**Hand-over after the visit to the student robotics club**

The club enters field contests and needs a four-wheeled robot that drives itself along maize lanes, finds weeds and sprays them with water. One is to be built. They want a sound middle-priced machine, neither the cheapest nor a show piece. Our job shop works metal in small numbers. A single robot can't pay for tooling, and the students assemble and repair it with hand tools.

**The field**
- Rows stand 750 mm apart. At any steering angle the robot stays within 500 mm width.
- At the row's end it turns into the next lane without reversing, on a headland 1.5 m deep.
- It needs 50 mm ground clearance. All four wheels stay down when one climbs a 50 mm clod.
- It drives at 0.8 m/s or more. In loose patches, rolling resistance reaches a quarter of its weight.
- Expect dust, dew and light rain.

**Knocks**
- A root may stop one wheel with 400 N.
- Stalks and hands push with up to 50 N on anything that stands out, antennas included.

**Carrying and transport**
- The crate takes 850 mm length and 700 mm height.
- Two students carry it: 18 kg at most, dry.
- It carries 0.8 kg of water.

**What the club already has**
- Two satellite antennas, 148 mm across, with 5/8-11 threads underneath. They must stand at least 500 mm apart.
- Their receiver, 189 x 114 x 71 mm.
- Two 14.4 V NiMH packs, 54 x 158 x 53 and 47 x 134 x 46 mm. They want an hour per charge at about 60 W.
- Infrared distance sensors, range 100 to 800 mm. Their height must adjust by 60 mm as the crop grows.

**Use**
- Packs are changed in the field without taking the covers off.
- A stop button must be easy to hit from above. Releasing it must not restart anything.

---

## What the field asks for

I size at the mass limit: 18 kg plus 0.8 kg of water is 18.8 kg, or 184 N, so 46 N a wheel.

- **Traction:** a quarter of 46 N at an 85 mm tyre radius is 0.98 N m a wheel.
- **Turning:** lanes 750 mm apart call for a radius of 375 mm or less.
- **Root:** 400 N at one wheel, 155 mm from the centre line, twists the axle with 62 N m.
- **Knock:** 50 N on an antenna, 0.56 m up, tips the robot sideways with 28 N m.

## Getting round into the next lane

| Choice | Option | Result |
|---|---|---|
| Steering | Skid steering | Sideways scrub needs 184 N x 0.7 x 0.225 m = 29 N m. Four wheels at 3 N m peak give 22 N m. Loses |
| | One steered axle | The same wheel angles give about 720 mm radius. Loses |
| | **Both axles steered, opposed** | 360 mm radius |
| Uneven ground | Rigid frame | One wheel on a clod lifts another. Loses |
| | One fixed axle, one rolling | The body leans with the fixed axle, 9.3° on a 50 mm clod. Loses |
| | **Both axles rolling, sprung** | The body takes half the lean, and the antennas sway half as far |
| Antennas | Side by side | 500 mm spacing plus 148 mm antennas exceeds the width. Loses |
| | **One behind the other** | 540 mm apart |

The wheelbase is 450 mm and the track 310 mm. At full lock the wheels stand at 38.4° and 27.3°, and the outermost tyre edge sweeps a circle of about 0.61 m radius.

## One shaft for both axles

The spine is a 40 x 40 x 3 mm square tube. Blocks in its ends hold a 12 mm shaft, and each axle rolls on this in two bronze bushes, ±9°. Beyond each axle, a nose block on the shaft's end carries a sensor post. Mast base plates tie the posts to an upper beam, which stands on two uprights, so the frame is a closed loop.

If the shaft takes the whole 62 N m, its stress is 62,000 / 168 mm³ = 369 MPa. Annealed free-cutting stainless would bend, so the shaft is tempered 420, which yields at 500 MPa or more.

Two dampers centre each axle and end its travel. A spring of 1.6 mm wire, 18.4 mm mean diameter and six coils gives about 1.5 N/mm. At a 95 mm lever, two give 28 N m/rad an axle. A 50 mm clod twists the axles 0.16 rad apart. With both axles' springs in series, that is 14 x 0.16 = 2.2 N m, which shifts 7 N between the wheels of an axle. Even at 13 kg a wheel carries 32 N, so none lifts.

## Four motors inside the width

Each wheel has a 36 mm planetary gearmotor, 110 rpm and 1.5 N m rated, against the 0.98 N m needed. It points inboard under the cross member and turns with its wheel, so there are no driveshafts or joints. Its 40 mm sand sleeve lies on the wheel's axis. A 120 mm tyre would leave only 40 mm below it; the 170 mm tyre leaves 65 mm.

The motor shaft only turns the hub. Two 12 x 21 x 5 mm ball bearings carry the wheel, with the outer one in the tyre's middle plane. A 50 N side force at the ground loads each with 50 x 85 / 12.9 = 330 N.

## Steering that gives way before it breaks

One large servo an axle, 2.4 N m at stall, works a 40 mm horn. That is 60 N in the link, or 2.8 N m at the kingpins. Turning two locked wheels at a standstill needs about 2 x 0.7 x 46 N x 43 mm = 2.8 N m. Nothing is in hand, so the robot steers only while it rolls.

At lock the horn's lever shrinks to 26 mm, and a stalled servo pushes 91 N. The link is therefore two lapped halves with two acetal pins. Squeezed into 1.5 mm holes, they have 3.5 mm² between them, and at about 54 MPa they part near 190 N. The servo can't break them, but a blow of roughly 200 N at a wheel can. The halves then slide apart or fold, and a hard stop on the steering arm catches the wheel.

## Sensors, antennas and water

Slotted posts let the rangers slide. A side ranger's lens stands 25 mm from the centre line, so a row is 350 mm away, well inside its range. Two more look 45° forward. A hooded colour sensor looks down for weeds, and two valves with nozzles hang on the rear post.

The receiver and a 0.8 l tank stand on a deck above the packs. The stop button sits on a tail behind the rear mast, its edge 5 mm outside the antenna's outline.

## Making one of each

With one robot there is nothing to spread tooling over. Shapes come from stock sections, flat sheet and few clampings; rims, covers and housings are printed.

| Pieces | Material | Process and what it asks |
|---|---|---|
| Main beam, profiles | 6063-T6 | Sawn and drilled; square ends |
| End, pivot and nose blocks, cross members, motor carriers, steering arms | 6061-T6 | Milled; bores that must line up are cut in one clamping |
| Roll shaft | stainless 420 | Ground bar, one diameter |
| Kingpins, hubs, track rods | stainless 303 | Turned; hubs broached to a D |
| Weak link halves; pins | 6061-T6; acetal | Threaded and milled; cut rod |
| Mast feet, antenna adapters; masts | 6061-T6 | Turned; sawn tube |
| Tray, decks, side panels, ranger brackets | 5052-H32 | Laser-cut and bent, inner radius equal to thickness |
| Rims, covers, hood, motor sleeves, infrared box, console | PA12 | Powder-printed, no supports |

Motors, servos, dampers, tyres, bearings, pump, valves, switches and slot nuts are bought.

## Power and leads

The larger pack feeds motors, servos and sprayer through a 30 A fuse; the smaller feeds the logic through 3 A. The start key pulls in a relay that holds itself through the stop button. Releasing the button therefore starts nothing.

Motor leads leave the axles beside the roll shaft, and servo leads higher up, at the servos. All have slack for lock and roll. Antenna cables enter the covers through grommets.

## Building and servicing it

1. Join beam, uprights, end blocks and shaft, then fit the damper carriers.
2. Fit tray, deck with receiver and tank, packs, side panels and circuit boards.
3. Slide the finished axles on the shaft, set the collars and hang the dampers.
4. Add upper beam, posts, sensors and sprayer.
5. Fit masts, covers, console, antennas and wheels.

For a pack change, two M3 screws free a side panel, whose studs then drop out of the tray. The pack is unstrapped, drawn half out sideways, unplugged and taken away.

## Check against the brief

| Target | Verdict |
|---|---|
| Width 500 mm at any steering angle | Met: 380 mm straight, about 440 mm at lock |
| Next lane, 1.5 m headland | On geometry 360 mm radius against 375, and 2 x 0.61 = 1.22 m deep. Only 15 mm is in hand for slip: to be driven on soil, and if it runs wide, the steering needs more lock |
| Clearance 50 mm | Met: about 58 mm under the motor leads, 62 mm under the tray's fittings, 55 mm with the body leaning. Ties must hold up the leads' slack; they aren't in the model yet |
| Four wheels down on a 50 mm clod | Met: uses 4.6° of each axle's 9° |
| 0.8 m/s | Met: 110 rpm gives 0.98 m/s |
| Loose patches | Met: 1.5 N m against 0.98 |
| Crate 850 x 700 mm | Met: 756 long, 592 high |
| 18 kg dry | Budget 13 kg; the pieces add up nearer 15 by estimate. To be weighed |
| 0.8 kg water | Met: the tank holds 0.82 l below its neck |
| Antennas 500 mm apart | Met: 540 mm |
| One hour at 60 W | The drive pack holds 14.4 x 4.5 = 65 Wh. To be tested |
| Sensor height, 60 mm | Met on the posts: 72 mm is free below the front hood, which must move down with the sensors. Slack in their leads to be tested |
| 400 N at a wheel | The shaft holds on paper. The steering's pins part, as meant, and must be renewed; bushes, collar screws and hard stops to be tested |
| 50 N knocks | Missed at the antennas: 15 kg resists with 147 N x 0.155 m = 23 N m against 28, so a sideways push tips the robot. A wider track, within the 500 mm at lock, must cure that together with shorter masts and ballast low in the frame, within the 18 kg. How much of each has to be worked out at full lock with the body leaning, and steering and roll shaft checked again for the new track; ballast costs running time. Masts (50 x 176 / 464 = 19 MPa, of 240) and ranger brackets (50 x 36 / 17 = 106 MPa, of 160) hold on paper; the set screws' grip, printed hood and covers to be tested |
| Pack change, covers on | Met with the wheels straight: the panel's screws sit at 138 mm, below the covers' edge at 153, and pack and fuse, 127 mm high, pass under the deck's edge at 133 |
| Stop button | The whole head shows from above, but 5 mm from the antenna's outline a flat hand may catch. Reach and the relay circuit to be tested; the tail may have to grow |
| Dust, dew, light rain | To be tested |
| Middle price | Not costed |
| Students' hand tools | Screwed joints need only hex keys, spanners and cross-head screwdrivers. Bearings, bushes and kingpins are pressed: their repair with a vice is to be tried |
| Finding and spraying weeds | Not shown: the nozzles trail the sensor by 0.73 m, and the delay has to be worked out without encoders |

I accept three weak spots. The servos can't steer at a standstill. There is no holding brake, so the robot may creep on a slope; two rubber wheel chocks travel in its crate and are set wherever it is parked on one. The wheels have no encoders, so speed is judged from motor current.

The model that follows still has the narrow track and the tall masts, and no ballast or chocks. The tipping holds up its release.

design.py (build123d, millimetres) builds the pieces and their assembly, and ends with product, the parts list, where each made piece names the folder of its shop programs. Its other words: bodies: what moves as one, the first standing still; joins: how the copies of a body hold; joints: a tree, each at 0 in the pose drawn; stops: copies that meet at the end of a range; loops: pins that close a linkage; rolls: how it runs on the floor; springs: their two ends; cables: drawn only; order: each copy with the way it comes from, and how far; show: about six seconds of the product at work; along: threaded on before the wire is fixed; carries: the load of its use; yearly: how many are made in a year; spec: the ratings, loads, sizes and flows of such a product; drives: what moves each axis; tools: tool points with their payload. Part 1 of 4:

FILE: design.py
"""Maize-row field robot: four driven wheels on two steered axles that roll on one shaft, with two satellite antennas.
The front points to -y and the robot's left side to +x."""

import math
from bisect import bisect
from collections import defaultdict, namedtuple
from functools import cache
from itertools import accumulate

from build123d import *


# ---------------------------------------------------------------- main sizes
WHEELBASE = 450
TRACK = 310
TYRE_D, TYRE_W = 170, 70
AXIS_Z = TYRE_D / 2  # height of the wheel axes and of the roll shaft
AXLE_Y = WHEELBASE / 2
KINGPIN_X = 112
MAST_Y = 270
POST_Y = 340
UPRIGHT_Y = 152
ROLL = 9  # degrees each way: 25 mm at the wheel
SERVO_SWING = 38  # degrees each way
INNER_LOCK, OUTER_LOCK = 41, 28.3  # the wheels' angles at the hard stops; the servo gives 38.4 and 27.3, a turn of 360 mm radius

PITCH = {3: 0.5, 4: 0.7, 5: 0.8, 6: 1.0, 10: 1.5}  # ISO metric coarse threads
CLEAR = {3: 3.4, 4: 4.5, 5: 5.5, 6: 6.6}  # ISO 273 clearance holes
LEAD_IN = 0.4  # chamfer at the mouth of a seat and the end of a shaft

# ---------------------------------------------------------------- spine
BEAM, BEAM_WALL, BEAM_HALF = 40, 3, 202  # square tube
BEAM_TOP, BEAM_BOTTOM = AXIS_Z + BEAM / 2, AXIS_Z - BEAM / 2
PLUG, PLUG_L, PLUG_R, END_FLANGE = 33.7, 30, 2, 4  # end block in the tube
CROSS_SCREW_IN, SHAFT_SCREW_IN = 21, 9  # from the tube's end
SHAFT_BORE, SHAFT_D, SHAFT_HALF = 12, 11.97, 315  # H7/f7
THRUST_D, THRUST_T, ROLL_PLAY = 24, 1, 0.1
COLLAR_D, COLLAR_L = 26, 12
ROLL_BUSH_OD, ROLL_BUSH_L, ROLL_BUSH_FLANGE, ROLL_BUSH_T = 18, 12, 24, 3
TRAY_SCREWS = [(x, y) for x in (-11, 11) for y in (-90, 90)]

# ---------------------------------------------------------------- axle; its y runs from the axle toward the robot's middle
BAR_W, BAR_T, BAR_Z = 30, 12, 114  # cross member and its underside
BAR_TOP = BAR_Z + BAR_T
PIVOT_W, PIVOT_SCREW_X = 34, 10
PIVOT_DOWELS = [(-10, -10), (10, 10)]  # they square the cross member to the roll shaft
CBORE_D, CBORE_DEEP = 9.5, 5.5  # for M5 cap screws
KING_BORE, KING_BUSH_OD, KING_BUSH_L, KING_BUSH_FLANGE, KING_BUSH_T = 10, 12, 7, 18, 1
KINGPIN_D, KINGPIN_L, KINGPIN_SEAT, KINGPIN_TAP = 9.95, 14.2, 10.03, 11.5  # its journal, and the seat that is pressed through the arm
KINGPIN_HEAD, KINGPIN_HEAD_T, KINGPIN_RECESS, KINGPIN_SUNK = 13, 1.5, 14, 1.2  # the head is sunk to clear the gearbox
ARM_T, ARM_TIP = 9, (-18, 46)  # steering arm, with its tip set in for Ackermann steering
ARM_TOP = BAR_Z - KING_BUSH_T
ARM_OUTLINE = [(45, -21, 2), (45, 21, 2), (8, 21, 8), (-14, 54, 5), (-27, 47, 5), (-10, -12, 10), (14, -21, 6)]  # corners and their radii
STOP_D, STOP_L, STOP_R, STOP_HEAD, STOP_HEAD_H, STOP_RIDGES, STOP_TIP = 4, 16, 30, 7, 2.4, 4.25, 1.2  # grooved pin ISO 8746
STOP_ANGLE = math.acos((BAR_W + STOP_D) / 2 / STOP_R) - math.radians(INNER_LOCK)
STOP_AT = (-STOP_R * math.sin(STOP_ANGLE), STOP_R * math.cos(STOP_ANGLE))

# ---------------------------------------------------------------- wheel drive; its z runs outward from the motor's face
MOTOR_X = 129
GEARBOX_D, GEARBOX_L, CAN_D, CAN_L = 36, 39.5, 35.8, 57  # 36 mm planetary gearmotor
MOTOR_BOSS, MOTOR_BOSS_H, MOTOR_PCD, MOTOR_TAP = 22, 2.5, 28, 7
MOTOR_SHAFT, MOTOR_SHAFT_L, MOTOR_FLAT, MOTOR_FLAT_L = 8, 20, 3, 15
MOTOR_SCREWS = [(MOTOR_PCD / 2 * math.cos(math.radians(a)), MOTOR_PCD / 2 * math.sin(math.radians(a))) for a in range(45, 360, 90)]
SLEEVE_D, SLEEVE_BORE, SLEEVE_L, SLEEVE_END, SLEEVE_HOLE, SLEEVE_HOLE_Z = 40, 36.2, 66, 1.6, 7, 5.5
CARRIER_W, CARRIER_H, CARRIER_L, CARRIER_R, CARRIER_LOW_R = 42, 38, 35, 2, 10
CARRIER_CBORE, CARRIER_CBORE_DEEP, PILOT_DEEP = 6, 6, 3
CARRIER_SCREWS = [(-16, 14), (16, 14)]  # in the top face: across, and out from the motor's face
CARRIER_DOWELS = [(0, 7), (0, 21)]
DOWEL_D, DOWEL_L, DOWEL_IN = 3, 12, 4
BEARING_BORE, BEARING_OD, BEARING_W, BEARING_SPLIT = 12, 21, 5, 14.9  # ball bearing 6801
SPACER_D, SPACER_BORE, SPACER_L, STACK_PLAY = 20.9, 18.6, 7.9, 0.2  # the play lets the motor's face seat
INNER_SPACER_BORE = 12.1
SEAT_DEEP = MOTOR_BOSS_H + STACK_PLAY + 2 * (SPACER_L + BEARING_W)
BEARING_Z = [SEAT_DEEP - 2 * BEARING_W - SPACER_L, SEAT_DEEP - BEARING_W]
SEAL_OD, SEAL_W = 19, 5  # lip seal 12 x 19 x 5
CLIP_GROOVE, CLIP_SLOT, CLIP_T = 11.5, 1.1, 1  # DIN 471 12 x 1
HUB_START, HUB_COLLAR, HUB_MOUTH, HUB_MOUTH_L = 4, 14.5, 8.1, 5.5  # with its end play taken up, the hub stays clear of the motor's boss and the shaft's end
HUB_D_L, HUB_D_PLAY, HUB_PILOT, HUB_CHIP_ROOM = 12, 0.02, 6.1, 3  # the D-shaped bore for the motor's flatted 8 mm shaft
HEX, HEX_Z, HEX_L, HEX_BORE, HEX_SEAT, PIN_D, PIN_L = 17, 36, 8, 8, 7.97, 2.5, 16  # 17 mm wheel hexagon with cross pin
HUB_END, HUB_THREAD, HUB_RELIEF, HUB_RELIEF_L = 58, 6, 4.6, 2.2

# wheel; its z runs outward from the tyre's middle
RIM_LIP, RIM_SEAT, RIM_WALL, RIM_HALF, LIP_W = 130, 122, 2, 34, 2.5
SPOKES, SPOKE_W, SPOKE_DEEP, SPOKE_SKIN, WINDOW_R = 6, 14, 13, 2.5, 3
RIM_BOSS_R, RIM_BOSS_TOP, RIM_WEB, RIM_RECESS_R, WINDOW_IN, WINDOW_OUT = 17, 26, 4, 9, 21, 57
RIM_SOCKET = HEX + 0.4
RIM_WEB_Z = MOTOR_X + HEX_Z + HEX_L - TRACK / 2
CARCASS_R, TYRE_WALL, BEAD_W, BEAD_H = 80, 3, 8, 6
KNOBS, KNOB_ANGLE, SHOULDER_R = 24, 8, 12
MIDDLE_KNOB = [(78, -4.5), (85, -4.5), (85, 4.5), (78, 4.5)]  # sections, as radius and place across
SIDE_KNOB = [(78, 8), (85, 8), (84, 18), (78, 18)]
SHOULDER_KNOB = [(76, 21.5), (83.5, 21.5), (81, 30), (76, 35), (72, 35), (71, 29)]

# ---------------------------------------------------------------- steering
SERVO_L, SERVO_W, SERVO_UP, SERVO_DOWN, SERVO_AXIS = 66, 30, 15, 41, 16.5  # large hobby servo
EARS_L, EAR_T, EAR_PITCH, EAR_ACROSS, EAR_HOLE = 83, 4, 75, 17.8, 5.5
SERVO_COLLAR, SERVO_COLLAR_H, SPLINE, SPLINE_H, SPLINE_TEETH = 18, 2, 8, 6, 15
SERVO_MID = SERVO_L / 2 - SERVO_AXIS
EAR_HOLES = [(SERVO_MID + s * EAR_PITCH / 2, t * EAR_ACROSS / 2) for s in (-1, 1) for t in (-1, 1)]
HORN_R, HORN_T, HORN_TOP = 40, 3, 24.2
BRACKET_W, BRACKET_H, BRACKET_WALL, BRACKET_WINDOW, BRACKET_RELIEF = 100, 25, 3, 66.6, 10  # rectangular tube
BRACKET_SCREWS = [22, 44]
NUT_PLATE_W, NUT_PLATE_L, NUT_PLATE_T = 8, 28, 5  # under each servo ear, where no spanner fits
SERVO_Z = BAR_TOP + BRACKET_H + EAR_T
BALL_D, BALL_W, EYE_D, EYE_W, SHANK_D, SHANK_L, SHANK_TAP = 7.94, 6, 12, 4.5, 6.5, 21, 10  # female rod end M3
ROD_D, ROD_THREAD, ROD_THREAD_L, ROD_ENGAGED, ROD_RELIEF, ROD_RELIEF_L = 5, 3, 12, 7, 2.3, 1.2
ROD_HALF = KINGPIN_X + ARM_TIP[0] - SHANK_L + ROD_ENGAGED
LINK_L = math.hypot(KINGPIN_X + ARM_TIP[0], ARM_TIP[1] - HORN_R)
LINK_D, LINK_LAP = 7, 14  # the weak link is two like halves, lapped and pinned on the line of force
LINK_RUN, LINK_RAMP = 2, 30  # once the pins have gone, each nose runs on and up the other half's ramp, and the link folds away
# The two acetal pins are in single shear: pushed or pulled, they yield near 135 N and part near 190 N. A stalled servo gives 60 N, at full lock 91 N.
SHEAR_PIN_D, SHEAR_HOLE, SHEAR_PITCH = 1.59, 1.5, 7  # rod of 1/16 inch
LINK_SPAN = LINK_L - 2 * (SHANK_L - ROD_ENGAGED + ROD_THREAD_L)  # between the shoulders of its two threads
LINK_BUSH_D, LINK_BUSH_BORE = 6, 3.2  # spacer between ball and horn, and between the two balls on the arm
LINK_BUSH_L = (SERVO_Z - HORN_TOP - ARM_TOP - 2 * BALL_W) / 2

# ---------------------------------------------------------------- dampers
DAMPER_LOW, DAMPER_HIGH = (84, 137), (56, 233)  # x and z of the eyes
DAMPER_L = math.dist(DAMPER_LOW, DAMPER_HIGH)
DAMPER_OUT, DAMPER_IN = (abs(math.dist(tuple(Vector(DAMPER_LOW[0], DAMPER_LOW[1] - AXIS_Z).rotate(Axis.Z, a))[:2], (DAMPER_HIGH[0], DAMPER_HIGH[1] - AXIS_Z)) - DAMPER_L)
                         for a in (-ROLL, ROLL))  # the stroke each way ends the axle's roll
DAMPER_EYE, DAMPER_EYE_W, DAMPER_BALL, DAMPER_BALL_W, DAMPER_NECK = 13, 4.5, 9, 6, 5.5  # each eye swivels on a ball
DAMPER_D, DAMPER_BORE, DAMPER_ROD, DAMPER_MOUTH, DAMPER_FLOOR, DAMPER_CAP, PISTON_T = 16, 13, 3.5, 40, 44, 92, 3
SEAT_D, SEAT_Z, RING_T = 22, 15, 4
SPRING_D, SPRING_WIRE, SPRING_COILS, SPRING_FITTED, SPRING_FREE = 20, 1.6, 6, 62, 80
STUD_FOOT, STUD_L, STUD_NOSE, STUD_NOSE_L, STUD_BORE = 12, 13, 8, 2, 4.3
LUG_W, LUG_T, LUG_FOOT, LUG_R, LUG_FILLET, LUG_SCREW_X = 34, 14, 4, 6, 3.5, 13

# ---------------------------------------------------------------- profile frame, 20 mm series with slot 6
CELL, SLOT_W, SLOT_LIP, SLOT_ROOM, SLOT_DEEP, SLOT_WEB, CORE_D, PROFILE_R = 20, 6, 1.6, 11.2, 6.1, 1.5, 4.2, 1.5
UPPER_Z, UPPER_HALF = 280, 288  # the upper beam's underside
UPPER_TOP = UPPER_Z + CELL
DAMPER_CARRIER_HALF = 66
DAMPER_CARRIER_Y = UPRIGHT_Y + CELL
DAMPER_FACE_Y = DAMPER_CARRIER_Y + CELL / 2
DAMPER_Y = AXLE_Y - DAMPER_FACE_Y - STUD_L - DAMPER_BALL_W / 2
LUG_FACE = DAMPER_Y - DAMPER_BALL_W / 2 - STUD_L
CARRIER_WASHER_D, CARRIER_WASHER_T = 12, 5  # bridges a profile's slot
ANGLE_L, ANGLE_T, ANGLE_RIB, NIB_L, NIBS = 18, 3, 2.5, 3, (3.5, 16.5)  # angle bracket of the 20 mm series; two keep each damper carrier square to its upright
CORE_TAP = 15  # depth of the thread in a profile's end
NOSE_W, NOSE_L, NOSE_UNDER, NOSE_R, NOSE_SCREW_PITCH = 26, 30, 12, 3, 16
NOSE_Y = SHAFT_HALF - NOSE_L / 2
FOOT_W, FOOT_FROM, FOOT_TO = 20, 283, 353
POST_DOWEL_L, POST_DOWEL_Y = 20, 9  # it stands in the post's slot and keeps the post from turning
BASE_W, BASE_T, BASE_FROM, BASE_TO, BASE_R, BASE_SCREW_Y = 40, 15, 251, 351, 4, 13  # mast base plate
BASE_TOP = UPPER_TOP + BASE_T

# ---------------------------------------------------------------- masts and antennas
FOOT_STUD, FOOT_STUD_L, FOOT_NECK, FOOT_NECK_L, FOOT_D, FOOT_BAND, FOOT_TOP_D, FOOT_H = 10, 14.5, 24, 19, 36, 8, 26, 70
FOOT_RELIEF, FOOT_RELIEF_L = 7.7, 3
MAST_D, MAST_WALL, MAST_SOCKET, SOCKET_DEEP = 20, 2, 20.1, 25
FOOT_SCREW_Z, ADAPTER_SCREW_Z = 53, 12
MAST_Z = BASE_TOP + FOOT_H - SOCKET_DEEP
ADAPTER_D, ADAPTER_H, ADAPTER_Z = 29, 42, 480
MAST_L = ADAPTER_Z + SOCKET_DEEP - MAST_Z
POLE_THREAD, POLE_PITCH, POLE_L, POLE_RELIEF, POLE_RELIEF_L = 25.4 * 5 / 8, 25.4 / 11, 21, 12.4, 4.6  # 5/8-11 UNC survey pole thread
ANTENNA_Z = ADAPTER_Z + ADAPTER_H
ANTENNA_D, BOWL_FLAT, BOWL_H, BAND_D, BAND_H, DOME_H, SHELL = 144, 68, 39, 148, 7, 24, 2.5
TNC_R, TNC_D, TNC_L = 26, 11, 12  # TNC socket under the bowl
TIE_Z, TIE_W, TIE_T, TIED = 414, 3.6, 1.1, [(100, 5), (165, 3.5)]  # on the front mast: each cable's bearing and diameter
PLANE_D, PATCH, PATCH_H = 132, 50, 6  # ground plane and patch element

# ---------------------------------------------------------------- sheet work
SHEET, THICK_SHEET = 1.5, 2.5  # bent at an inner radius of their thickness; the thick one where the crop strikes
TRAY_X, TRAY_HALF, TRAY_TOP, TRAY_LIP = 90, 114, 146, 20
TRAY_FRONT, PACK_STOP_W, PACK_STOP_H = -107, 36, 10  # a lip stands ahead of each pack
TRAY_WINDOW, TRAY_WINDOW_Y = (30, 56), -32  # under each pack
PANEL_STUDS, PANEL_STUD_L, PANEL_STUD_HOLE = [(x, y) for x in (-81, 81) for y in (-97, 97)], 10, 3.6  # they hook into the tray from below
PANEL_NOTCH_L, PANEL_NOTCH_DEEP = 176, 10  # in the lower lip, for the battery straps
PANEL_SCREW_Y, PANEL_SCREW_Z = 95, 138  # from outside, below the covers' hem
DECK_X, DECK_HALF, DECK_FLANGE_Z, DECK_SCREW_Z = 82, 138, 133, 134
DECK_TOP = TRAY_TOP + SHEET
CLINCH_HOLES, STANDOFF_L = {3: 4.2, 4: 5.4}, 8
CLINCH_HOLE = CLINCH_HOLES[3]
PILLARS, PILLAR_L = [(x, y) for x in (-65, 65) for y in (-100, 36)], 75
SHELF_X, SHELF_TO, SHELF_WALL = 74, 54, 36  # the board deck
SPREADER_T, SPREADER_X, SPREADER_LOW, SPREADER_TOP, SPREADER_SCREW_Z = 5, 60, 234, 277, 268  # leads the bridges' heat into the frame
SHELF_FROM = CELL / 2 - UPRIGHT_Y + SPREADER_T
SHELF_Z = DECK_TOP + PILLAR_L
BOARD_Z, BOARD_T, BOARD_R, BOARD_HOLE, BOARD_INSET = SHELF_Z + STANDOFF_L, 1.6, 2, 3.2, 4
BOARDS = {"Motor board": (140, 56, 0, -107), "Power board": (74, 76, -35, -39), "Servo board": (68, 76, 38, -39),
          "Master board": (84, 52, -30, 27), "Satellite board": (58, 52, 43, 27), "Infrared board": (76, 40, 0, 0)}  # width, depth, middle
PLUGS = {"Motor board": {"supply": (-32, 20), "bus in": (53, 22), "bus out": (39, 22), "motor 1": (-48, -7), "motor 2": (-16, -7), "motor 3": (16, -7), "motor 4": (48, -7)},
         "Power board": {"battery": (-30, -19), "motors": (25, -19), "servos": (30, 9), "charge": (-31, 3), "stop": (-31, 13), "start": (-31, 23), "control": (18, 32),
                         "pump": (-21, 32), "valve 1": (-10, 32), "valve 2": (1, 32)},
         "Servo board": {"supply": (-27, -10), "bus in": (-16, 33), "bus out": (-16, -33), "servo 1": (22, -32), "servo 2": (27, 17), "servo 3": (17, -32), "servo 4": (22, 17)},
         "Master board": {"battery": (27, -21), "charge": (17, -21), "control": (0, -21), "receiver": (-26, -21), "sensor": (-37, 0), "switch": (-26, 21), "display": (-3, 21), "bus out": (26, 21)},
         "Satellite board": {"bus in": (-12, 21), "bus out": (-12, -21), "serial": (12, -21)},
         "Infrared board": {"bus in": (0, 15), **{f"ranger {k + 1}": (-24 + 9.6 * k, -15) for k in range(6)}}}  # where the leads plug in
PLUG_H = 6  # a socket's top above its board
MOTOR_BOARD_INSET = 14  # its front screws stand clear of the deck's bend
BRIDGE_PITCH, BRIDGE_ROWS = 1.7, (9.7, 4.6)
BRIDGE_X, BRIDGE_W, BRIDGE_H, BRIDGE_T, BRIDGE_TAB, BRIDGE_HOLE_Z = [-48, -16, 16, 48], 20, 21, 4.5, 1.6, 18  # TO-220, 11 leads

# ---------------------------------------------------------------- load
BATTERY_X, BATTERY_FRONT, BATTERY_R = 50, -108, 10
BATTERIES = {"Drive battery": (-BATTERY_X, (54, 158, 53)), "Logic battery": (BATTERY_X, (47, 134, 46))}  # twelve C cells, and twelve sub-C
STRAP_W, STRAP_T, STRAP_SLOT, BATTERY_STRAPS = 20, 1.5, 3, [-75, 10]
XT60, XT60_NOSE, XT60_PITCH, XT60_Y, CORE = (15.6, 16, 8.2), 8, 7.2, -48, 3.6  # a pack's socket, the middle of its face, and a core of 2.5 mm2
FUSE_HOLDER, FUSE_CAP, FUSE_Y = (11, 26, 9), (10, 16, 8), -15  # in-line holder for a mini blade fuse
RECEIVER, RECEIVER_Y = (114, 189, 71), -42
RECEIVER_SCREWS = [(x, RECEIVER_Y + y) for x in (-42, 42) for y in (-65, 65)]
SOCKET_X, COAX_Z, DATA_Z = 38, 48, 20  # in the receiver's front
TANK, TANK_Y, TANK_R, TANK_WALL, TANK_STRAP_Y = (124, 78, 95), 97, 8, 1.5, 115
FILLER, FILLER_D, FILLER_H, CAP_H, OUTLET, OUTLET_HOLE = (-40, -16), 28, 80, 14, (-43, -25), 12
PUMP_AT, PUMP_HEAD, PUMP_MOTOR, PUMP_L, PUMP_SCREW_X, BARB_D, BARB_L, BARB_X = (-50, 72), 28, 26, 41, 20, 5, 12, 7
BARB_RIDGE, BARB_NOSE, HOSE_ON = 5.8, 3.5, 6  # the hose, 4 x 7, is stretched over the ridge
SPRAY_X, SPRAY_Z, SPRAY_H, SPRAY_OUT, SPRAY_SCREWS_Z = 60, 150, 36, 30, [162, 179]
VALVE_X, VALVE_OUT, VALVE_W, VALVE_H, VALVE_STEM, VALVE_PORT_Z, TEE_ARM = 46, 17, 20, 43, 10, 8, 15

# ---------------------------------------------------------------- sensors
RANGER_L, RANGER_H, RANGER_DEEP, RANGER_EARS, RANGER_EAR_T = 29.5, 13, 13.5, 37, 1.5  # infrared ranger, ears 37 apart
RANGER_Z, SLANT_Z, SLANT = 286, 235, 45
VISOR_W, VISOR_UP, VISOR_DOWN, VISOR_OUT, VISOR_SCREW = 46, 12, 27, 17, 20  # side ranger's bracket
TONGUE_W, TONGUE_L, RIB_H = 5.8, 5.7, 1.4  # tongue on a side bracket and rib on the hood, which stand in the post's slot
WING_TAB, WING_NECK, WING_BEND, WING_L, WING_H, WING_FREE = 8, 32, 9, 52, 44, 6  # slanted ranger's bracket
WING_SCREWS = [(0, -9), (0, 9)]
WING_RANGER = WING_FREE + (WING_L - WING_FREE) / 2
HOOD, HOOD_Z, HOOD_WALL, HOOD_TAB, HOOD_TAB_T, HOOD_SCREW_Z = (56, 24, 44), 198, 2, 16, 5, 52
SENSOR, SENSOR_SCREW_X, LENS_D, LENS_L = (44, 17, 22), 16, 12, 10
BOX, BOX_Z, BOX_WALL, BOX_R, BOX_WAY_X, BOX_WAY_Y, BOX_WAY = (98, 48, 30), 228, 2, 4, 29, 21, 12  # the infrared unit's box
BOX_SCREWS = [(x, y) for x in (-44, 44) for y in (-19, 19)]
PILOT = 2.3  # for tapping screws of 2.9

# ---------------------------------------------------------------- console on the rear mast
CONSOLE_Z = BASE_TOP + FOOT_H
CONSOLE_LOW, CONSOLE_HIGH = (84, -16, 40, 32, 96), (104, -18, 76, 44, 112)  # width, front and back from the mast; width and end of the tail
CONSOLE_SPLIT, CONSOLE_H, CONSOLE_R, CONSOLE_WALL, CONSOLE_SLEEVE, CONSOLE_BORE = 23, 47, 12, 2.5, 28, 20.4
CONSOLE_SCREWS = [(s * x, y) for x, y in ((34, -8), (44, 30), (22, 84)) for s in (-1, 1)]
CONSOLE_SET_Z, INSERT_D, INSERT_L = 10, 5, 6
BUTTON_AT, BUTTON_HOLE = (0, 94), 16.4  # the stop button stands outside the antenna's outline
ROCKER_AT, ROCKER_HOLE, LAMP_AT, LAMP_D = (-30, 10), (19.4, 13.1), (0, 25), 5
KEYS, KEY_D, KEY_DEEP, KEY_TAB, KEY_WELL = {"start": (21, 17), "mode": (39, 9)}, 12, 18, 5, 2.6  # push buttons
CONSOLE_WAYS, CONSOLE_WAY_D = [ROCKER_AT, (29, 13), (-14, 31)], 10  # holes for the leads
LCD, LCD_HOLES, LCD_FRAME, LCD_Y = (80, 36), (75, 31), (71.3, 24.3, 7.6), 54  # display 1602
PANE, PANE_T = (78, 31), 1  # it seals the display's window

COVER_WALL, COVER_SEAM, SEAM_GAP, SADDLE_T, SADDLE_GAP = 1.5, -20, 0.4, 1.2, 0.4
HULL_WIDEST, HULL_UNDER, HULL_END_R = 238, 40, 22
HULL = [(-250, 84, 286, 4.2), (-215, 87, 294, 4.2), (-180, 88, 304, 4), (-140, 85, 315, 3.8), (-100, 87, 320, 3.8), (-50, 85, 323, 3.8), (0, 87, 326, 3.6),
        (50, 87, 331, 3.4), (100, 85, 346, 3), (150, 87, 368, 2.5), (200, 86, 378, 2.2), (250, 76, 378, 2.1)]  # y, half width, top, fullness
PEAK_WIDEST, PEAK_UNDER, PEAK_FULL, PEAK_END_R = 272, 262, 1.7, 8
PEAK = [(-246, 50, 364), (-220, 50, 360), (-185, 46, 344), (-150, 40, 327), (-112, 30, 308)]  # y, half width, top of the fold at the front mast
HEM = [(-260, 194), (-225, 190), (-130, 190), (-70, 180), (-15, 157), (40, 153), (135, 153), (166, 222), (260, 228)]  # y, z of the lower edge; it clears the tyres at full lock and roll
SADDLE_EDGE = [(-192, 297), (-135, 252), (-104, 240), (-70, 250), (-22, 222), (55, 248), (75, 280), (112, 330), (150, 390), (-192, 390)]  # y, z
SADDLE_NOTCH = [(0, -98), (-30, -120), (-66, -200), (66, -200), (30, -120)]  # x, y
COVER_SCREWS = [(10, -205), (-10, -70), (-10, 30), (10, 190)]
SADDLE_SCREWS = [(10, -45), (10, 35)]
WELL_D, WELL_BORE, WELL_FLOOR = 14, 9, 5
FILLER_AT = (FILLER[0], TANK_Y + FILLER[1])
SCOOP_D, SCOOP_Z, KERB_H, SKIRT_D, SKIRT_BORE, SKIRT_T = 84, 302, 4, 44, 27, 2  # the tank's neck comes out on a ledge that drains outward, under a rubber skirt
FOLD_R, FOLD_SUNK = 3, 1
FOLDS = [[(-243, 271), (-222, 281), (-198, 286)], [(-168, 266), (-155, 248), (-140, 236)], [(-166, 223), (-152, 211), (-136, 204)], [(-101, 234), (-99, 216), (-96, 197)],
         [(-63, 239), (-62, 223), (-61, 204)], [(-240, 203), (-222, 199), (-198, 197)], [(98, 241), (130, 245), (164, 246)], [(166, 354), (179, 319), (191, 282)],
         [(-234, 349), (-197, 335), (-164, 314)]]  # creases of the wrap on the left flank, as y and z
GROMMET_HOLE, GROMMET_BORE, GROMMET_D, GROMMET_LIP = 16, 12, 21, 2  # an antenna plug passes the bare hole
GROMMETS = {"front": ((-64, -213, 291.5), (-3, -4, 10)), "rear": ((-32, 170, 369), (-7, -3, 16)), "side": ((86.3, COVER_SEAM, 211), (16, -1, 0))}  # place and way out
GROMMET_SEAT, GROMMET_SEAT_H = 27, 5  # flat seat where the cover is curved
END_WAY_W, END_WAY_Z = 76, 262  # opening for cables in each end wall
CHARGE_PLUG, CHARGE_PLUG_AT = (9, 26, 16), (95, -4, 171)


# ================================================================ features that many pieces share
UP, DOWN = (0, 0, 1), (0, 0, -1)
ON_FLOOR = (Align.CENTER, Align.CENTER, Align.MIN)
HANGING = (Align.CENTER, Align.CENTER, Align.MAX)

# A hole: where it starts, its way, its diameter, the depth of that diameter, and how it is finished (drilled, tapped or reamed).
Bore = namedtuple("Bore", "at along d depth kind", defaults=["drilled"])


def pilot_of(hole):
    """Diameter and full depth of the drill that goes first."""
    if hole.kind == "tapped":
        return hole.d - PITCH[hole.d], hole.depth + 2 * PITCH[hole.d]
    if hole.kind == "reamed":
        return hole.d - 0.2, hole.depth + 0.6
    return hole.d, hole.depth


def facing(at, z, x=None):
    return Location(Plane(at, x_dir=x, z_dir=z))


def half_section(points):
    """A closed outline of (radius, z) points, ready to revolve about z."""
    with BuildSketch(Plane.XZ) as section:
        with BuildLine():
            Polyline(*points, close=True)
        make_face()
    return section.sketch


def drill(holes):
    """Cuts holes, with their drill points and the lead-in of reamed ones, into the part being built."""
    for hole in holes:
        d, deep = pilot_of(hole)
        r, mouth = hole.d / 2, LEAD_IN * min(1, hole.d / 8)
        wall = [(r + mouth, 0), (r, mouth)] if hole.kind == "reamed" else [(r, 0)]
        step = [(r, hole.depth)] + ([(d / 2, hole.depth), (d / 2, deep)] if hole.kind != "drilled" else [])
        tool = Solid.revolve(half_section([(0, 0), *wall, *step, (0, deep + 0.3 * d)]).face(), 360, Axis.Z)
        add(tool.moved(Location(Plane(hole.at, z_dir=hole.along))), mode=Mode.SUBTRACT)


def ring_section(bore, outside, length, edge=0.0):
    """Section of a plain ring that stands on z = 0, its edges broken."""
    a, b = bore / 2, outside / 2
    if not edge:
        return half_section([(a, 0), (b, 0), (b, length), (a, length)])
    return half_section([(a + edge, 0), (b - edge, 0), (b, edge), (b, length - edge), (b - edge, length), (a + edge, length), (a, length - edge), (a, edge)])


def bent_section(plane, middle, thickness):
    """Section of a bent sheet along its middle line, with inner radii of one thickness."""
    with BuildSketch(plane) as section:
        with BuildLine():
            FilletPolyline(*middle, radius=1.5 * thickness)
        trace(line_width=thickness)
    return section.sketch


def profile_section(cells):
    """Slotted profile 20 mm thick and one or two cells wide, with a core hole for M5 in each."""
    reach, half = CELL / 2 - SLOT_WEB / math.sqrt(2), CELL / 2
    flank = [(SLOT_W / 2, half), (SLOT_W / 2, half - SLOT_LIP), (SLOT_ROOM / 2, half - SLOT_LIP), (SLOT_ROOM / 2, half - reach + SLOT_ROOM / 2), (reach - SLOT_DEEP, half - SLOT_DEEP)]
    cores = [(k - (cells - 1) / 2) * CELL for k in range(cells)]
    slots = [Location((x, 0), a) for x in cores for a in (0, 180)] + [Location((cores[0], 0), 90), Location((cores[-1], 0), -90)]
    with BuildSketch() as section:
        RectangleRounded(cells * CELL, CELL, PROFILE_R)
        with Locations(*slots):
            Polygon(*reversed(flank), *[(-x, y) for x, y in flank], align=None, mode=Mode.SUBTRACT)
        with Locations(*[(x, 0) for x in cores]):
            Circle(CORE_D / 2, mode=Mode.SUBTRACT)
        if cells == 2:
            corner = [(SLOT_DEEP, reach - SLOT_DEEP), (reach - half + 2, half - 2)]
            upper = corner + [(-x, y) for x, y in reversed(corner)]
            Polygon(*upper, *[(-x, -y) for x, y in upper], align=None, mode=Mode.SUBTRACT)
    return section.sketch


def hull_section(y, half, under, top, full, widest):
    """Outline across a cover at y: above its widest line as full as given (2 is an ellipse), below it nearly square."""
    edges = []
    for high, power in ((top - widest, full), (under - widest, 8)):
        turns = [k * math.pi / 400 for k in range(401)]
        fine = [Vector(half * math.copysign(abs(math.cos(t)) ** (2 / power), math.cos(t)), y, widest + high * (abs(math.sin(t)) ** (2 / power) if 0 < k < 400 else 0)) for k, t in enumerate(turns)]
        run = [0, *accumulate((b - a).length for a, b in zip(fine, fine[1:]))]
        spots = [(bisect(run, s := run[-1] * k / 12) - 1, s) for k in range(1, 12)]
        points = [fine[0], *(fine[i] + (fine[i + 1] - fine[i]) * ((s - run[i]) / (run[i + 1] - run[i])) for i, s in spots), fine[-1]]
        ways = [Vector(0, 0, math.copysign(run[-1] / 12, way * high)) for way in (1, -1)]
        edges.append(Edge.make_spline(points, ways, parameters=list(range(13)), scale=False))
    return Wire(edges)


def evenly(rows, count, pace):
    """Rows on curves that pass through the given ones without overshoot, at steps that are even along the pacing rows."""
    steps = [math.hypot(b[0] - a[0], max(abs(b[1] - a[1]), abs(b[2] - a[2]))) for a, b in zip(pace, pace[1:])]
    rates = [[(v - u) / h for u, v in zip(a, b)] for a, b, h in zip(rows, rows[1:], steps)]
    slopes = [rates[0], *([2 * p * q / (p + q) if p * q > 0 else 0 for p, q in zip(a, b)] for a, b in zip(rates, rates[1:])), rates[-1]]
    out = []
    for i in range(count):
        s, k = i * sum(steps) / (count - 1), 0
        while k < len(steps) - 1 and s > steps[k]:
            s, k = s - steps[k], k + 1
        t, h = s / steps[k], steps[k]
        out.append([(1 + 2 * t) * (1 - t) ** 2 * a + t * (1 - t) ** 2 * h * p + t * t * (3 - 2 * t) * b + t * t * (t - 1) * h * q
                    for a, b, p, q in zip(rows[k], rows[k + 1], slopes[k], slopes[k + 1])])
    return out


def rounded(rows, end_r, inset):
    """Rows (y, half width, top, fullness), inset all round, with more of them to round the edges of the flat ends."""
    rows = [(y, half - inset, top - inset, full) for y, half, top, full in rows]
    r = end_r - inset
    shares = [(1 - math.sqrt(1 - f * f), 1 - f) for f in (0.25, 0.5, 0.7, 0.87, 0.97, 1)]
    ends = [[(y + way * (inset + r * along), half - r * drop, top - r * drop, full) for along, drop in shares] for way, (y, half, top, full) in ((1, rows[0]), (-1, rows[-1]))]
    return ends[0] + rows[1:-1] + ends[1][::-1]


def lofted(rows, under, widest, end_r, inset, count):
    """A smooth solid along y. All insets have their sections at the same places, so the walls between them are even."""
    rows = evenly(rounded(rows, end_r, inset), count, rounded(rows, end_r, 0))
    return Solid.make_loft([hull_section(y, half, under + inset, top, full, widest) for y, half, top, full in rows])


@cache
def hull(inset):
    return lofted(HULL, HULL_UNDER, HULL_WIDEST, HULL_END_R, inset, 40)


@cache
def peak(inset):
    return lofted([(*row, PEAK_FULL) for row in PEAK], PEAK_UNDER - 20, PEAK_WIDEST, PEAK_END_R, inset, 24)


# ================================================================ spine
BEAM_HOLES = [hole for end in (-1, 1) for hole in (
    *[Bore((s * BEAM / 2, end * (BEAM_HALF - CROSS_SCREW_IN), 0), (-s, 0, 0), CLEAR[5], BEAM_WALL + 1) for s in (-1, 1)],
    Bore((0, end * (BEAM_HALF - SHAFT_SCREW_IN), BEAM / 2), DOWN, CLEAR[6], BEAM_WALL + 1),
    *[Bore((s * CELL / 2, end * UPRIGHT_Y, BEAM / 2), DOWN, CLEAR[5], BEAM_WALL + 1) for s in (-1, 1)],
    *[Bore((s * CELL / 2, end * UPRIGHT_Y, -BEAM / 2), UP, 10, BEAM_WALL + 1) for s in (-1, 1)],  # the uprights' screws go in here
)] + [Bore((x, y, s * BEAM / 2), (0, 0, -s), d, BEAM_WALL + 1) for x, y in TRAY_SCREWS for s, d in ((-1, CLEAR[3]), (1, 7))]  # the tray's screws go in from above


def make_main_beam():
    with BuildPart() as beam:
        with BuildSketch(Plane.XZ):
            Rectangle(BEAM, BEAM)
            Rectangle(BEAM - 2 * BEAM_WALL, BEAM - 2 * BEAM_WALL, mode=Mode.SUBTRACT)
        extrude(amount=BEAM_HALF, both=True)
        drill(BEAM_HOLES)
    return beam.part


def into_bore(at, along, thread, bore):
    """A tapped hole from outside into a bore on the z axis."""
    return Bore(at, along, thread, math.hypot(*at[:2]) - bore / 2 + 3.5 * PITCH[thread], "tapped")


def seat(d, z0, z1):
    """Section of a through bore with a lead-in at both ends."""
    r = d / 2
    return half_section([(0, z0), (r + LEAD_IN, z0), (r, z0 + LEAD_IN), (r, z1 - LEAD_IN), (r + LEAD_IN, z1), (0, z1)])


END_BLOCK_HOLES = [*[into_bore((s * PLUG / 2, 0, -CROSS_SCREW_IN), (-s, 0, 0), 5, SHAFT_BORE) for s in (-1, 1)],
                   into_bore((0, PLUG / 2, -SHAFT_SCREW_IN), (0, -1, 0), 5, SHAFT_BORE)]


def make_end_block():
    with BuildPart() as block:
        with BuildSketch():
            RectangleRounded(PLUG, PLUG, PLUG_R)
        extrude(amount=-PLUG_L)
        chamfer(block.edges().group_by(Axis.Z)[0], LEAD_IN)
        with BuildSketch():
            RectangleRounded(BEAM, BEAM, 1)
        extrude(amount=END_FLANGE)
        revolve(seat(SHAFT_BORE, -PLUG_L, END_FLANGE), Axis.Z, mode=Mode.SUBTRACT)
        drill(END_BLOCK_HOLES)
    return block.part


def make_roll_shaft():
    with BuildPart() as shaft:
        Cylinder(SHAFT_D / 2, 2 * SHAFT_HALF)
        chamfer(shaft.edges().filter_by(GeomType.CIRCLE), 2 * LEAD_IN)
    return shaft.part


def make_thrust_washer():
    with BuildPart() as washer:
        revolve(ring_section(SHAFT_BORE + 0.3, THRUST_D, THRUST_T), Axis.Z)
    return washer.part


COLLAR_HOLES = [into_bore((COLLAR_D / 2, 0, COLLAR_L / 2), (-1, 0, 0), 5, SHAFT_BORE)]


def make_collar():
    with BuildPart() as collar:
        revolve(ring_section(SHAFT_BORE, COLLAR_D, COLLAR_L, LEAD_IN), Axis.Z)
        drill(COLLAR_HOLES)
    return collar.part


NOSE_HOLES = [*[Bore((0, BAR_Z - AXIS_Z, s * NOSE_SCREW_PITCH / 2), (0, -1, 0), 5, 10, "tapped") for s in (-1, 1)],
              into_bore((NOSE_W / 2, 0, 0), (-1, 0, 0), 5, SHAFT_BORE)]


def nose_outline():
    with BuildSketch() as outline:
        with Locations((0, -NOSE_UNDER)):
            RectangleRounded(NOSE_W, NOSE_UNDER + BAR_Z - AXIS_Z, NOSE_R, align=(Align.CENTER, Align.MIN))
    return outline.sketch


def make_nose_block():
    with BuildPart() as block:
        extrude(nose_outline(), NOSE_L / 2, both=True)
        revolve(seat(SHAFT_BORE, -NOSE_L / 2, NOSE_L / 2), Axis.Z, mode=Mode.SUBTRACT)
        drill(NOSE_HOLES)
    return block.part


POST_FOOT_HOLES = [Bore((0, y, BAR_T), DOWN, CLEAR[5], BAR_T + 1) for y in (0, POST_Y - NOSE_Y - NOSE_SCREW_PITCH / 2, POST_Y - NOSE_Y + NOSE_SCREW_PITCH / 2)]
POST_DOWEL_HOLE = Bore((0, POST_DOWEL_Y, BAR_T), DOWN, SLOT_W, BAR_T + 1, "reamed")


def make_post_foot():
    with BuildPart() as foot:
        with Locations((0, POST_Y - FOOT_TO, 0)):
            Box(FOOT_W, FOOT_TO - FOOT_FROM, BAR_T, align=(Align.CENTER, Align.MIN, Align.MIN))
        drill([*POST_FOOT_HOLES, POST_DOWEL_HOLE])
    return foot.part


# ================================================================ axle
PIVOT_HOLES = [*[Bore((s * PIVOT_SCREW_X, BAR_Z - AXIS_Z, 0), (0, -1, 0), 5, 11.5, "tapped") for s in (-1, 1)],
               *[Bore((x, BAR_Z - AXIS_Z, -y), (0, -1, 0), DOWEL_D, DOWEL_IN + 0.5, "reamed") for x, y in PIVOT_DOWELS]]


def pivot_outline():
    with BuildSketch() as outline:
        Circle(PIVOT_W / 2)
        Rectangle(PIVOT_W, BAR_Z - AXIS_Z, align=(Align.CENTER, Align.MIN))
        fillet(outline.vertices().group_by(Axis.Y)[-1], 1)
    return outline.sketch


def make_pivot_block():
    with BuildPart() as block:
        extrude(pivot_outline(), BAR_W / 2, both=True)
        revolve(seat(ROLL_BUSH_OD, -BAR_W / 2, BAR_W / 2), Axis.Z, mode=Mode.SUBTRACT)
        drill(PIVOT_HOLES)
    return block.part


LUG_SCREWS = [(s * DAMPER_LOW[0] + t * LUG_SCREW_X, LUG_FACE - LUG_T / 2) for s in (-1, 1) for t in (-1, 1)]
BAR_HOLES = [*[Bore((s * PIVOT_SCREW_X, 0, BAR_T), DOWN, CLEAR[5], BAR_T + 1) for s in (-1, 1)],
             *[Bore((x, y, BAR_T), DOWN, DOWEL_D, BAR_T + 1, "reamed") for x, y in PIVOT_DOWELS],
             *[Bore((x, 0, BAR_T), DOWN, 4, BAR_T + 1.5, "tapped") for x in BRACKET_SCREWS],
             *[Bore((x, y, BAR_T), DOWN, 3, 7, "tapped") for x, y in LUG_SCREWS]]


def bar_outline():
    with BuildSketch() as outline:
        SlotCenterToCenter(2 * KINGPIN_X, BAR_W)
    return outline.sketch


def make_cross_member():
    with BuildPart() as bar:
        extrude(bar_outline(), BAR_T)
        for s in (-1, 1):
            revolve(Pos(s * KINGPIN_X, 0, 0) * seat(KING_BUSH_OD, 0, BAR_T), Axis((s * KINGPIN_X, 0, 0), UP), mode=Mode.SUBTRACT)
        with Locations((-PIVOT_SCREW_X, 0, BAR_T), (PIVOT_SCREW_X, 0, BAR_T)):
            Cylinder(CBORE_D / 2, CBORE_DEEP, align=HANGING, mode=Mode.SUBTRACT)
        drill(BAR_HOLES)
    return bar.part


def stepped(steps, edge=LEAD_IN):
    """Outline of a turned piece from its free end at the top: steps are (diameter, top, bottom), each with a broken edge."""
    return [point for d, top, bottom in steps for point in ((d / 2 - edge, top), (d / 2, top - edge), (d / 2, bottom))]


def bored(outline, bore):
    """The section between an outline and a through bore."""
    return half_section([(bore / 2, outline[0][1]), *outline, (bore / 2, outline[-1][1])])


def solid_section(outline):
    return bored(outline, 0)


KINGPIN_SHOULDER = KINGPIN_SUNK - ARM_T  # z = 0 is the arm's top face
KINGPIN_OUTLINE = [*stepped([(KINGPIN_D, KINGPIN_L, -0.5)]), (KINGPIN_SEAT / 2, -1), (KINGPIN_SEAT / 2, KINGPIN_SHOULDER),
                   *stepped([(KINGPIN_HEAD, KINGPIN_SHOULDER, KINGPIN_SHOULDER - KINGPIN_HEAD_T)], 0.2)]
KINGPIN_HOLES = [Bore((0, 0, KINGPIN_L), DOWN, 5, KINGPIN_TAP, "tapped")]


def make_kingpin():
    with BuildPart() as pin:
        revolve(solid_section(KINGPIN_OUTLINE), Axis.Z)
        drill(KINGPIN_HOLES)
    return pin.part


def on_arm(across, out):
    """A place of the motor carrier's top face, in the steering arm's frame."""
    return MOTOR_X - KINGPIN_X + out, across


ARM_HOLES = [Bore((*ARM_TIP, ARM_T / 2), DOWN, 3, ARM_T + 1, "tapped"),
             Bore((*STOP_AT, ARM_T / 2), DOWN, STOP_D, ARM_T + 1),
             *[Bore((*on_arm(*p), ARM_T / 2), DOWN, CLEAR[4], ARM_T + 1) for p in CARRIER_SCREWS],
             *[Bore((*on_arm(*p), ARM_T / 2), DOWN, DOWEL_D, ARM_T + 1, "reamed") for p in CARRIER_DOWELS]]


def rounded_polygon(corners):
    """A polygon from corners (x, y, radius)."""
    with BuildSketch() as outline:
        Polygon(*[c[:2] for c in corners], align=None)
        for x, y, r in corners:
            if r:
                fillet(outline.vertices().sort_by_distance((x, y, 0))[0], r)
    return outline.sketch


def make_steering_arm():
    """It is turned over for the other side, so both faces have the recess for the kingpin's head."""
    with BuildPart() as arm:
        extrude(rounded_polygon(ARM_OUTLINE), ARM_T / 2, both=True)
        with Locations((0, 0, -ARM_T / 2), (0, 0, ARM_T / 2)):
            Cylinder(KINGPIN_RECESS / 2, 2 * KINGPIN_SUNK, mode=Mode.SUBTRACT)
        revolve(seat(KING_BORE, KINGPIN_SUNK - ARM_T / 2, ARM_T / 2 - KINGPIN_SUNK), Axis.Z, mode=Mode.SUBTRACT)
        drill(ARM_HOLES)
    return arm.part


CARRIER_OUTLINE = [(s * CARRIER_W / 2, t * CARRIER_H / 2, CARRIER_R if t > 0 else CARRIER_LOW_R) for s, t in ((1, -1), (1, 1), (-1, 1), (-1, -1))]
CARRIER_THROUGH = [Bore((x, y, 0), UP, CLEAR[3], CARRIER_L + 1) for x, y in MOTOR_SCREWS]
CARRIER_TOP_HOLES = [*[Bore((x, CARRIER_H / 2, z), (0, -1, 0), 4, 8.5, "tapped") for x, z in CARRIER_SCREWS],
                     *[Bore((x, CARRIER_H / 2, z), (0, -1, 0), DOWEL_D, DOWEL_IN + 0.5, "reamed") for x, z in CARRIER_DOWELS]]


def make_motor_carrier():
    pilot, bearing, seal = MOTOR_BOSS / 2, BEARING_OD / 2, SEAL_OD / 2
    with BuildPart() as carrier:
        extrude(rounded_polygon(CARRIER_OUTLINE), CARRIER_L)
        revolve(half_section([(0, 0), (pilot + LEAD_IN, 0), (pilot, LEAD_IN), (pilot, PILOT_DEEP), (bearing + 0.3, PILOT_DEEP), (bearing, PILOT_DEEP + 0.3), (bearing, SEAT_DEEP), (seal, SEAT_DEEP),
                              (seal, CARRIER_L - LEAD_IN), (seal + LEAD_IN, CARRIER_L), (0, CARRIER_L)]), Axis.Z, mode=Mode.SUBTRACT)
        with Locations(*[(x, y, CARRIER_L) for x, y in MOTOR_SCREWS]):
            Cylinder(CARRIER_CBORE / 2, CARRIER_CBORE_DEEP, align=HANGING, mode=Mode.SUBTRACT)
        drill(CARRIER_THROUGH + CARRIER_TOP_HOLES)
    return carrier.part


def make_bearing_spacer():
    with BuildPart() as spacer:
        revolve(ring_section(SPACER_BORE, SPACER_D, SPACER_L), Axis.Z)
    return spacer.part


def make_inner_spacer():
    with BuildPart() as spacer:
        revolve(ring_section(INNER_SPACER_BORE, HUB_COLLAR, SPACER_L), Axis.Z)
    return spacer.part


HUB_SHOULDER = HEX_Z + HEX_L - 0.2  # the rim clamps the hexagon, not this shoulder
HUB_OUTLINE = [*stepped([(HUB_THREAD, HUB_END, HUB_SHOULDER)], 0.7), *stepped([(HEX_SEAT, HUB_SHOULDER, HEX_Z)], 0.3),
               (BEARING_BORE / 2 - LEAD_IN, HEX_Z), (BEARING_BORE / 2, HEX_Z - 1), (BEARING_BORE / 2, BEARING_Z[0]),
               *stepped([(HUB_COLLAR, BEARING_Z[0], HUB_START)], 0.2)]
HUB_GROOVES = [(HUB_RELIEF, HUB_SHOULDER, HUB_RELIEF_L), (CLIP_GROOVE, SEAT_DEEP, CLIP_SLOT)]  # floor diameter, lower flank, width
HUB_D_Z = HUB_START + HUB_MOUTH_L
HUB_BORE = Bore((0, 0, HUB_START), UP, HUB_PILOT, HUB_MOUTH_L + HUB_D_L + HUB_CHIP_ROOM)
HUB_HOLES = [Bore((HEX_SEAT / 2, 0, HEX_Z + HEX_L / 2), (-1, 0, 0), PIN_D, HEX_SEAT + 1, "reamed")]


def groove(cuts):
    """Cuts grooves (floor diameter, lower flank, width) into the turned part being built."""
    for floor, z, width in cuts:
        revolve(Pos(0, 0, z) * ring_section(floor, 2 * floor, width), Axis.Z, mode=Mode.SUBTRACT)


def hub_d_section():
    with BuildSketch(Plane.XY.offset(HUB_D_Z)) as section:
        Circle(MOTOR_SHAFT / 2 + HUB_D_PLAY)
        with Locations((MOTOR_FLAT + HUB_D_PLAY, 0)):
            Rectangle(MOTOR_SHAFT, MOTOR_SHAFT, align=(Align.MIN, Align.CENTER), mode=Mode.SUBTRACT)
    return section.sketch


def make_hub():
    mouth = HUB_MOUTH / 2
    with BuildPart() as hub:
        revolve(solid_section(HUB_OUTLINE), Axis.Z)
        groove(HUB_GROOVES)
        revolve(solid_section([(mouth + LEAD_IN, HUB_START), (mouth, HUB_START + LEAD_IN), (mouth, HUB_D_Z)]), Axis.Z, mode=Mode.SUBTRACT)
        extrude(hub_d_section(), HUB_D_L, mode=Mode.SUBTRACT)
        drill([HUB_BORE, *HUB_HOLES])
    return hub.part


HEX_HOLES = [Bore((HEX / 2, 0, HEX_L / 2), (-1, 0, 0), PIN_D, HEX + 1, "reamed")]


def hex_outline():
    with BuildSketch() as outline:
        RegularPolygon(HEX / 2, 6, major_radius=False, rotation=30)
        fillet(outline.vertices(), 1)
    return outline.sketch


def make_wheel_hexagon():
    with BuildPart() as driver:
        extrude(hex_outline(), HEX_L)
        revolve(seat(HEX_BORE, 0, HEX_L), Axis.Z, mode=Mode.SUBTRACT)
        drill(HEX_HOLES)
    return driver.part


def make_motor_sleeve():
    with BuildPart() as sleeve:
        Cylinder(SLEEVE_D / 2, SLEEVE_L, align=HANGING)
        fillet(sleeve.edges().group_by(Axis.Z)[0], 2)
        Cylinder(SLEEVE_BORE / 2, SLEEVE_L - SLEEVE_END, align=HANGING, mode=Mode.SUBTRACT)
        chamfer(sleeve.edges().group_by(Axis.Z)[-1].sort_by(SortBy.RADIUS)[0], 0.6)
        with Locations(Location((0, 0, SLEEVE_HOLE_Z + 0.5 - SLEEVE_L), (-90, 0, 0))):
            Cylinder(SLEEVE_HOLE / 2, SLEEVE_D, align=ON_FLOOR, mode=Mode.SUBTRACT)
    return sleeve.part


# ================================================================ steering
BRACKET_HOLES = [*[Bore((x, y, BRACKET_H), DOWN, CLEAR[4], BRACKET_WALL + 1) for x, y in EAR_HOLES],
                 *[Bore((x, 0, 0), UP, CLEAR[4], BRACKET_WALL + 1) for x in BRACKET_SCREWS], Bore((0, 0, 0), UP, BRACKET_RELIEF, BRACKET_WALL + 1)]

def make_servo_bracket():
    with BuildPart() as bracket:
        with BuildSketch(Plane.XZ):
            with Locations((SERVO_MID, BRACKET_H / 2)):
                Rectangle(BRACKET_W, BRACKET_H)
                Rectangle(BRACKET_W - 2 * BRACKET_WALL, BRACKET_H - 2 * BRACKET_WALL, mode=Mode.SUBTRACT)
        extrude(amount=BAR_W / 2, both=True)
        with Locations((SERVO_MID, 0, BRACKET_H)):
            Box(BRACKET_WINDOW, BAR_W, BRACKET_WALL, align=HANGING, mode=Mode.SUBTRACT)
        drill(BRACKET_HOLES)
    return bracket.part


NUT_PLATE_HOLES = [Bore((0, s * EAR_ACROSS / 2, 0), DOWN, 4, NUT_PLATE_T + 2, "tapped") for s in (-1, 1)]


def make_nut_plate():
    with BuildPart() as plate:
        Box(NUT_PLATE_W, NUT_PLATE_L, NUT_PLATE_T, align=HANGING)
        drill(NUT_PLATE_HOLES)
    return plate.part


def threaded_end(d, length):
    """Outline of a bar that stands on z = 0 and ends in a thread for a rod end, and the relief of that thread."""
    return stepped([(ROD_THREAD, length + ROD_THREAD_L, length), (d, length, 0)]), [(ROD_RELIEF, length, ROD_RELIEF_L)]


LINK_HALF_L, LINK_FLAT_L = (LINK_SPAN + LINK_LAP) / 2, LINK_LAP + LINK_RUN
LINK_OUTLINE, LINK_GROOVES = threaded_end(LINK_D, LINK_HALF_L)
LINK_HOLES = [Bore((0, 0, (LINK_LAP + s * SHEAR_PITCH) / 2), (-1, 0, 0), SHEAR_HOLE, LINK_D / 2 + 0.5) for s in (-1, 1)]


def make_weak_link():
    """One half of the link: its nose stands on z = 0, and its flat lies on the axis."""
    with BuildPart() as half:
        revolve(solid_section(LINK_OUTLINE), Axis.Z)
        groove(LINK_GROOVES)
        with BuildSketch(Plane.XZ):
            Polygon((0, 0), (LINK_D, 0), (LINK_D, LINK_FLAT_L + LINK_D / math.tan(math.radians(LINK_RAMP))), (0, LINK_FLAT_L), align=None)
        extrude(amount=LINK_D, both=True, mode=Mode.SUBTRACT)
        drill(LINK_HOLES)
    return half.part


def make_shear_pin():
    with BuildPart() as pin:
        Cylinder(SHEAR_PIN_D / 2, LINK_D)
    return pin.part


def make_link_bush():
    with BuildPart() as bush:
        revolve(ring_section(LINK_BUSH_BORE, LINK_BUSH_D, LINK_BUSH_L), Axis.Z)
    return bush.part


ROD_SHOULDER = ROD_HALF - ROD_THREAD_L
ROD_OUTLINE, ROD_GROOVES = threaded_end(ROD_D, ROD_SHOULDER)


def make_track_rod():
    with BuildPart() as rod:
        revolve(solid_section(ROD_OUTLINE), Axis.Z)
        groove(ROD_GROOVES)
        mirror(about=Plane.XY)
    return rod.part


# ================================================================ damper mounts
LUG_EYE = DAMPER_LOW[1] - BAR_TOP
LUG_OUTLINE = [(LUG_W / 2, 0, 0.5), (LUG_W / 2, LUG_FOOT, 0.5), (LUG_R, LUG_FOOT, LUG_FILLET), (LUG_R, LUG_EYE + LUG_R, LUG_R - 1)]
LUG_OUTLINE += [(-x, y, r) for x, y, r in reversed(LUG_OUTLINE)]
LUG_EYE_HOLES = [Bore((0, LUG_EYE, LUG_T), DOWN, 4, LUG_T + 1.5, "tapped")]
LUG_FOOT_HOLES = [Bore((s * LUG_SCREW_X, 0, LUG_T / 2), (0, 1, 0), CLEAR[3], LUG_FOOT + 1) for s in (-1, 1)]


def make_damper_lug():
    with BuildPart() as lug:
        extrude(rounded_polygon(LUG_OUTLINE), LUG_T)
        drill(LUG_EYE_HOLES + LUG_FOOT_HOLES)
    return lug.part


STUD_OUTLINE = stepped([(STUD_NOSE, STUD_L, STUD_L - STUD_NOSE_L), (STUD_FOOT, STUD_L - STUD_NOSE_L, 0)], 0.3)


def make_damper_pivot():
    with BuildPart() as pivot:
        revolve(bored(STUD_OUTLINE, STUD_BORE), Axis.Z)
    return pivot.part


CARRIER_WASHER_OUTLINE = stepped([(CARRIER_WASHER_D, CARRIER_WASHER_T, 0)], 0.3)


def make_carrier_washer():
    with BuildPart() as washer:
        revolve(bored(CARRIER_WASHER_OUTLINE, STUD_BORE), Axis.Z)
    return washer.part


def make_damper_spring():
    with BuildPart() as spring:
        revolve(ring_section(SPRING_D - 2 * SPRING_WIRE, SPRING_D, SPRING_FITTED), Axis.Z)
    return spring.part


# ================================================================ profile frame
def core_threads(cells, length, ends=(0, 1)):
    return [Bore(((k - (cells - 1) / 2) * CELL, 0, end * length), DOWN if end else UP, 5, CORE_TAP, "tapped") for k in range(cells) for end in ends]


def cut_profile(cells, length, holes):
    with BuildPart() as profile:
        extrude(profile_section(cells), length)
        drill(holes)
    return profile.part


POST = (1, UPPER_TOP - BAR_TOP, core_threads(1, UPPER_TOP - BAR_TOP))
UPRIGHT = (2, UPPER_Z - BEAM_TOP, core_threads(2, UPPER_Z - BEAM_TOP) + [Bore((s * CELL / 2, -CELL / 2, DECK_SCREW_Z - BEAM_TOP), (0, 1, 0), CLEAR[4], CELL) for s in (-1, 1)])
DAMPER_CARRIER = (1, 2 * DAMPER_CARRIER_HALF, [Bore((0, CELL / 2, DAMPER_CARRIER_HALF + s * CELL / 2), (0, -1, 0), CLEAR[4], CELL) for s in (-1, 1)])
UPPER_BEAM = (2, 2 * UPPER_HALF, core_threads(2, 2 * UPPER_HALF, [0]) +
              [Bore((s * CELL / 2, -CELL / 2, UPPER_HALF + end * UPRIGHT_Y), (0, 1, 0), CLEAR[5], CELL) for s in (-1, 1) for end in (-1, 1)])


def make_post():
    return cut_profile(*POST)


def make_upright():
    return cut_profile(*UPRIGHT)


def make_damper_carrier():
    return cut_profile(*DAMPER_CARRIER)


def make_upper_beam():
    return cut_profile(*UPPER_BEAM)


# ================================================================ masts
BASE_SCREWS = [(s * CELL / 2, t * BASE_SCREW_Y) for s in (-1, 1) for t in (-1, 1)]
BASE_HOLES = [Bore((0, 0, BASE_T), DOWN, FOOT_STUD, BASE_T + 3, "tapped"), Bore((0, MAST_Y - POST_Y, BASE_T), DOWN, CLEAR[5], BASE_T + 1),
              *[Bore((x, y, BASE_T), DOWN, CLEAR[4], BASE_T + 1) for x, y in BASE_SCREWS]]
BASE_OUTLINE = [(BASE_W / 2, MAST_Y - BASE_FROM, BASE_R), (BASE_W / 2, -25, 10), (CELL / 2 + 1, MAST_Y - POST_Y + 5, 10), (CELL / 2 + 1, MAST_Y - BASE_TO, BASE_R)]
BASE_OUTLINE = BASE_OUTLINE[::-1] + [(-x, y, r) for x, y, r in BASE_OUTLINE]


def make_mast_base():
    with BuildPart() as base:
        extrude(rounded_polygon(BASE_OUTLINE), BASE_T)
        drill(BASE_HOLES)
    return base.part


def socket_section(mouth, way):
    """Section of the mast's socket, from its mouth inward."""
    r, floor = MAST_SOCKET / 2, mouth + way * SOCKET_DEEP
    return half_section([(0, mouth), (r + LEAD_IN, mouth), (r, mouth + way * LEAD_IN), (r, floor), (0, floor)])
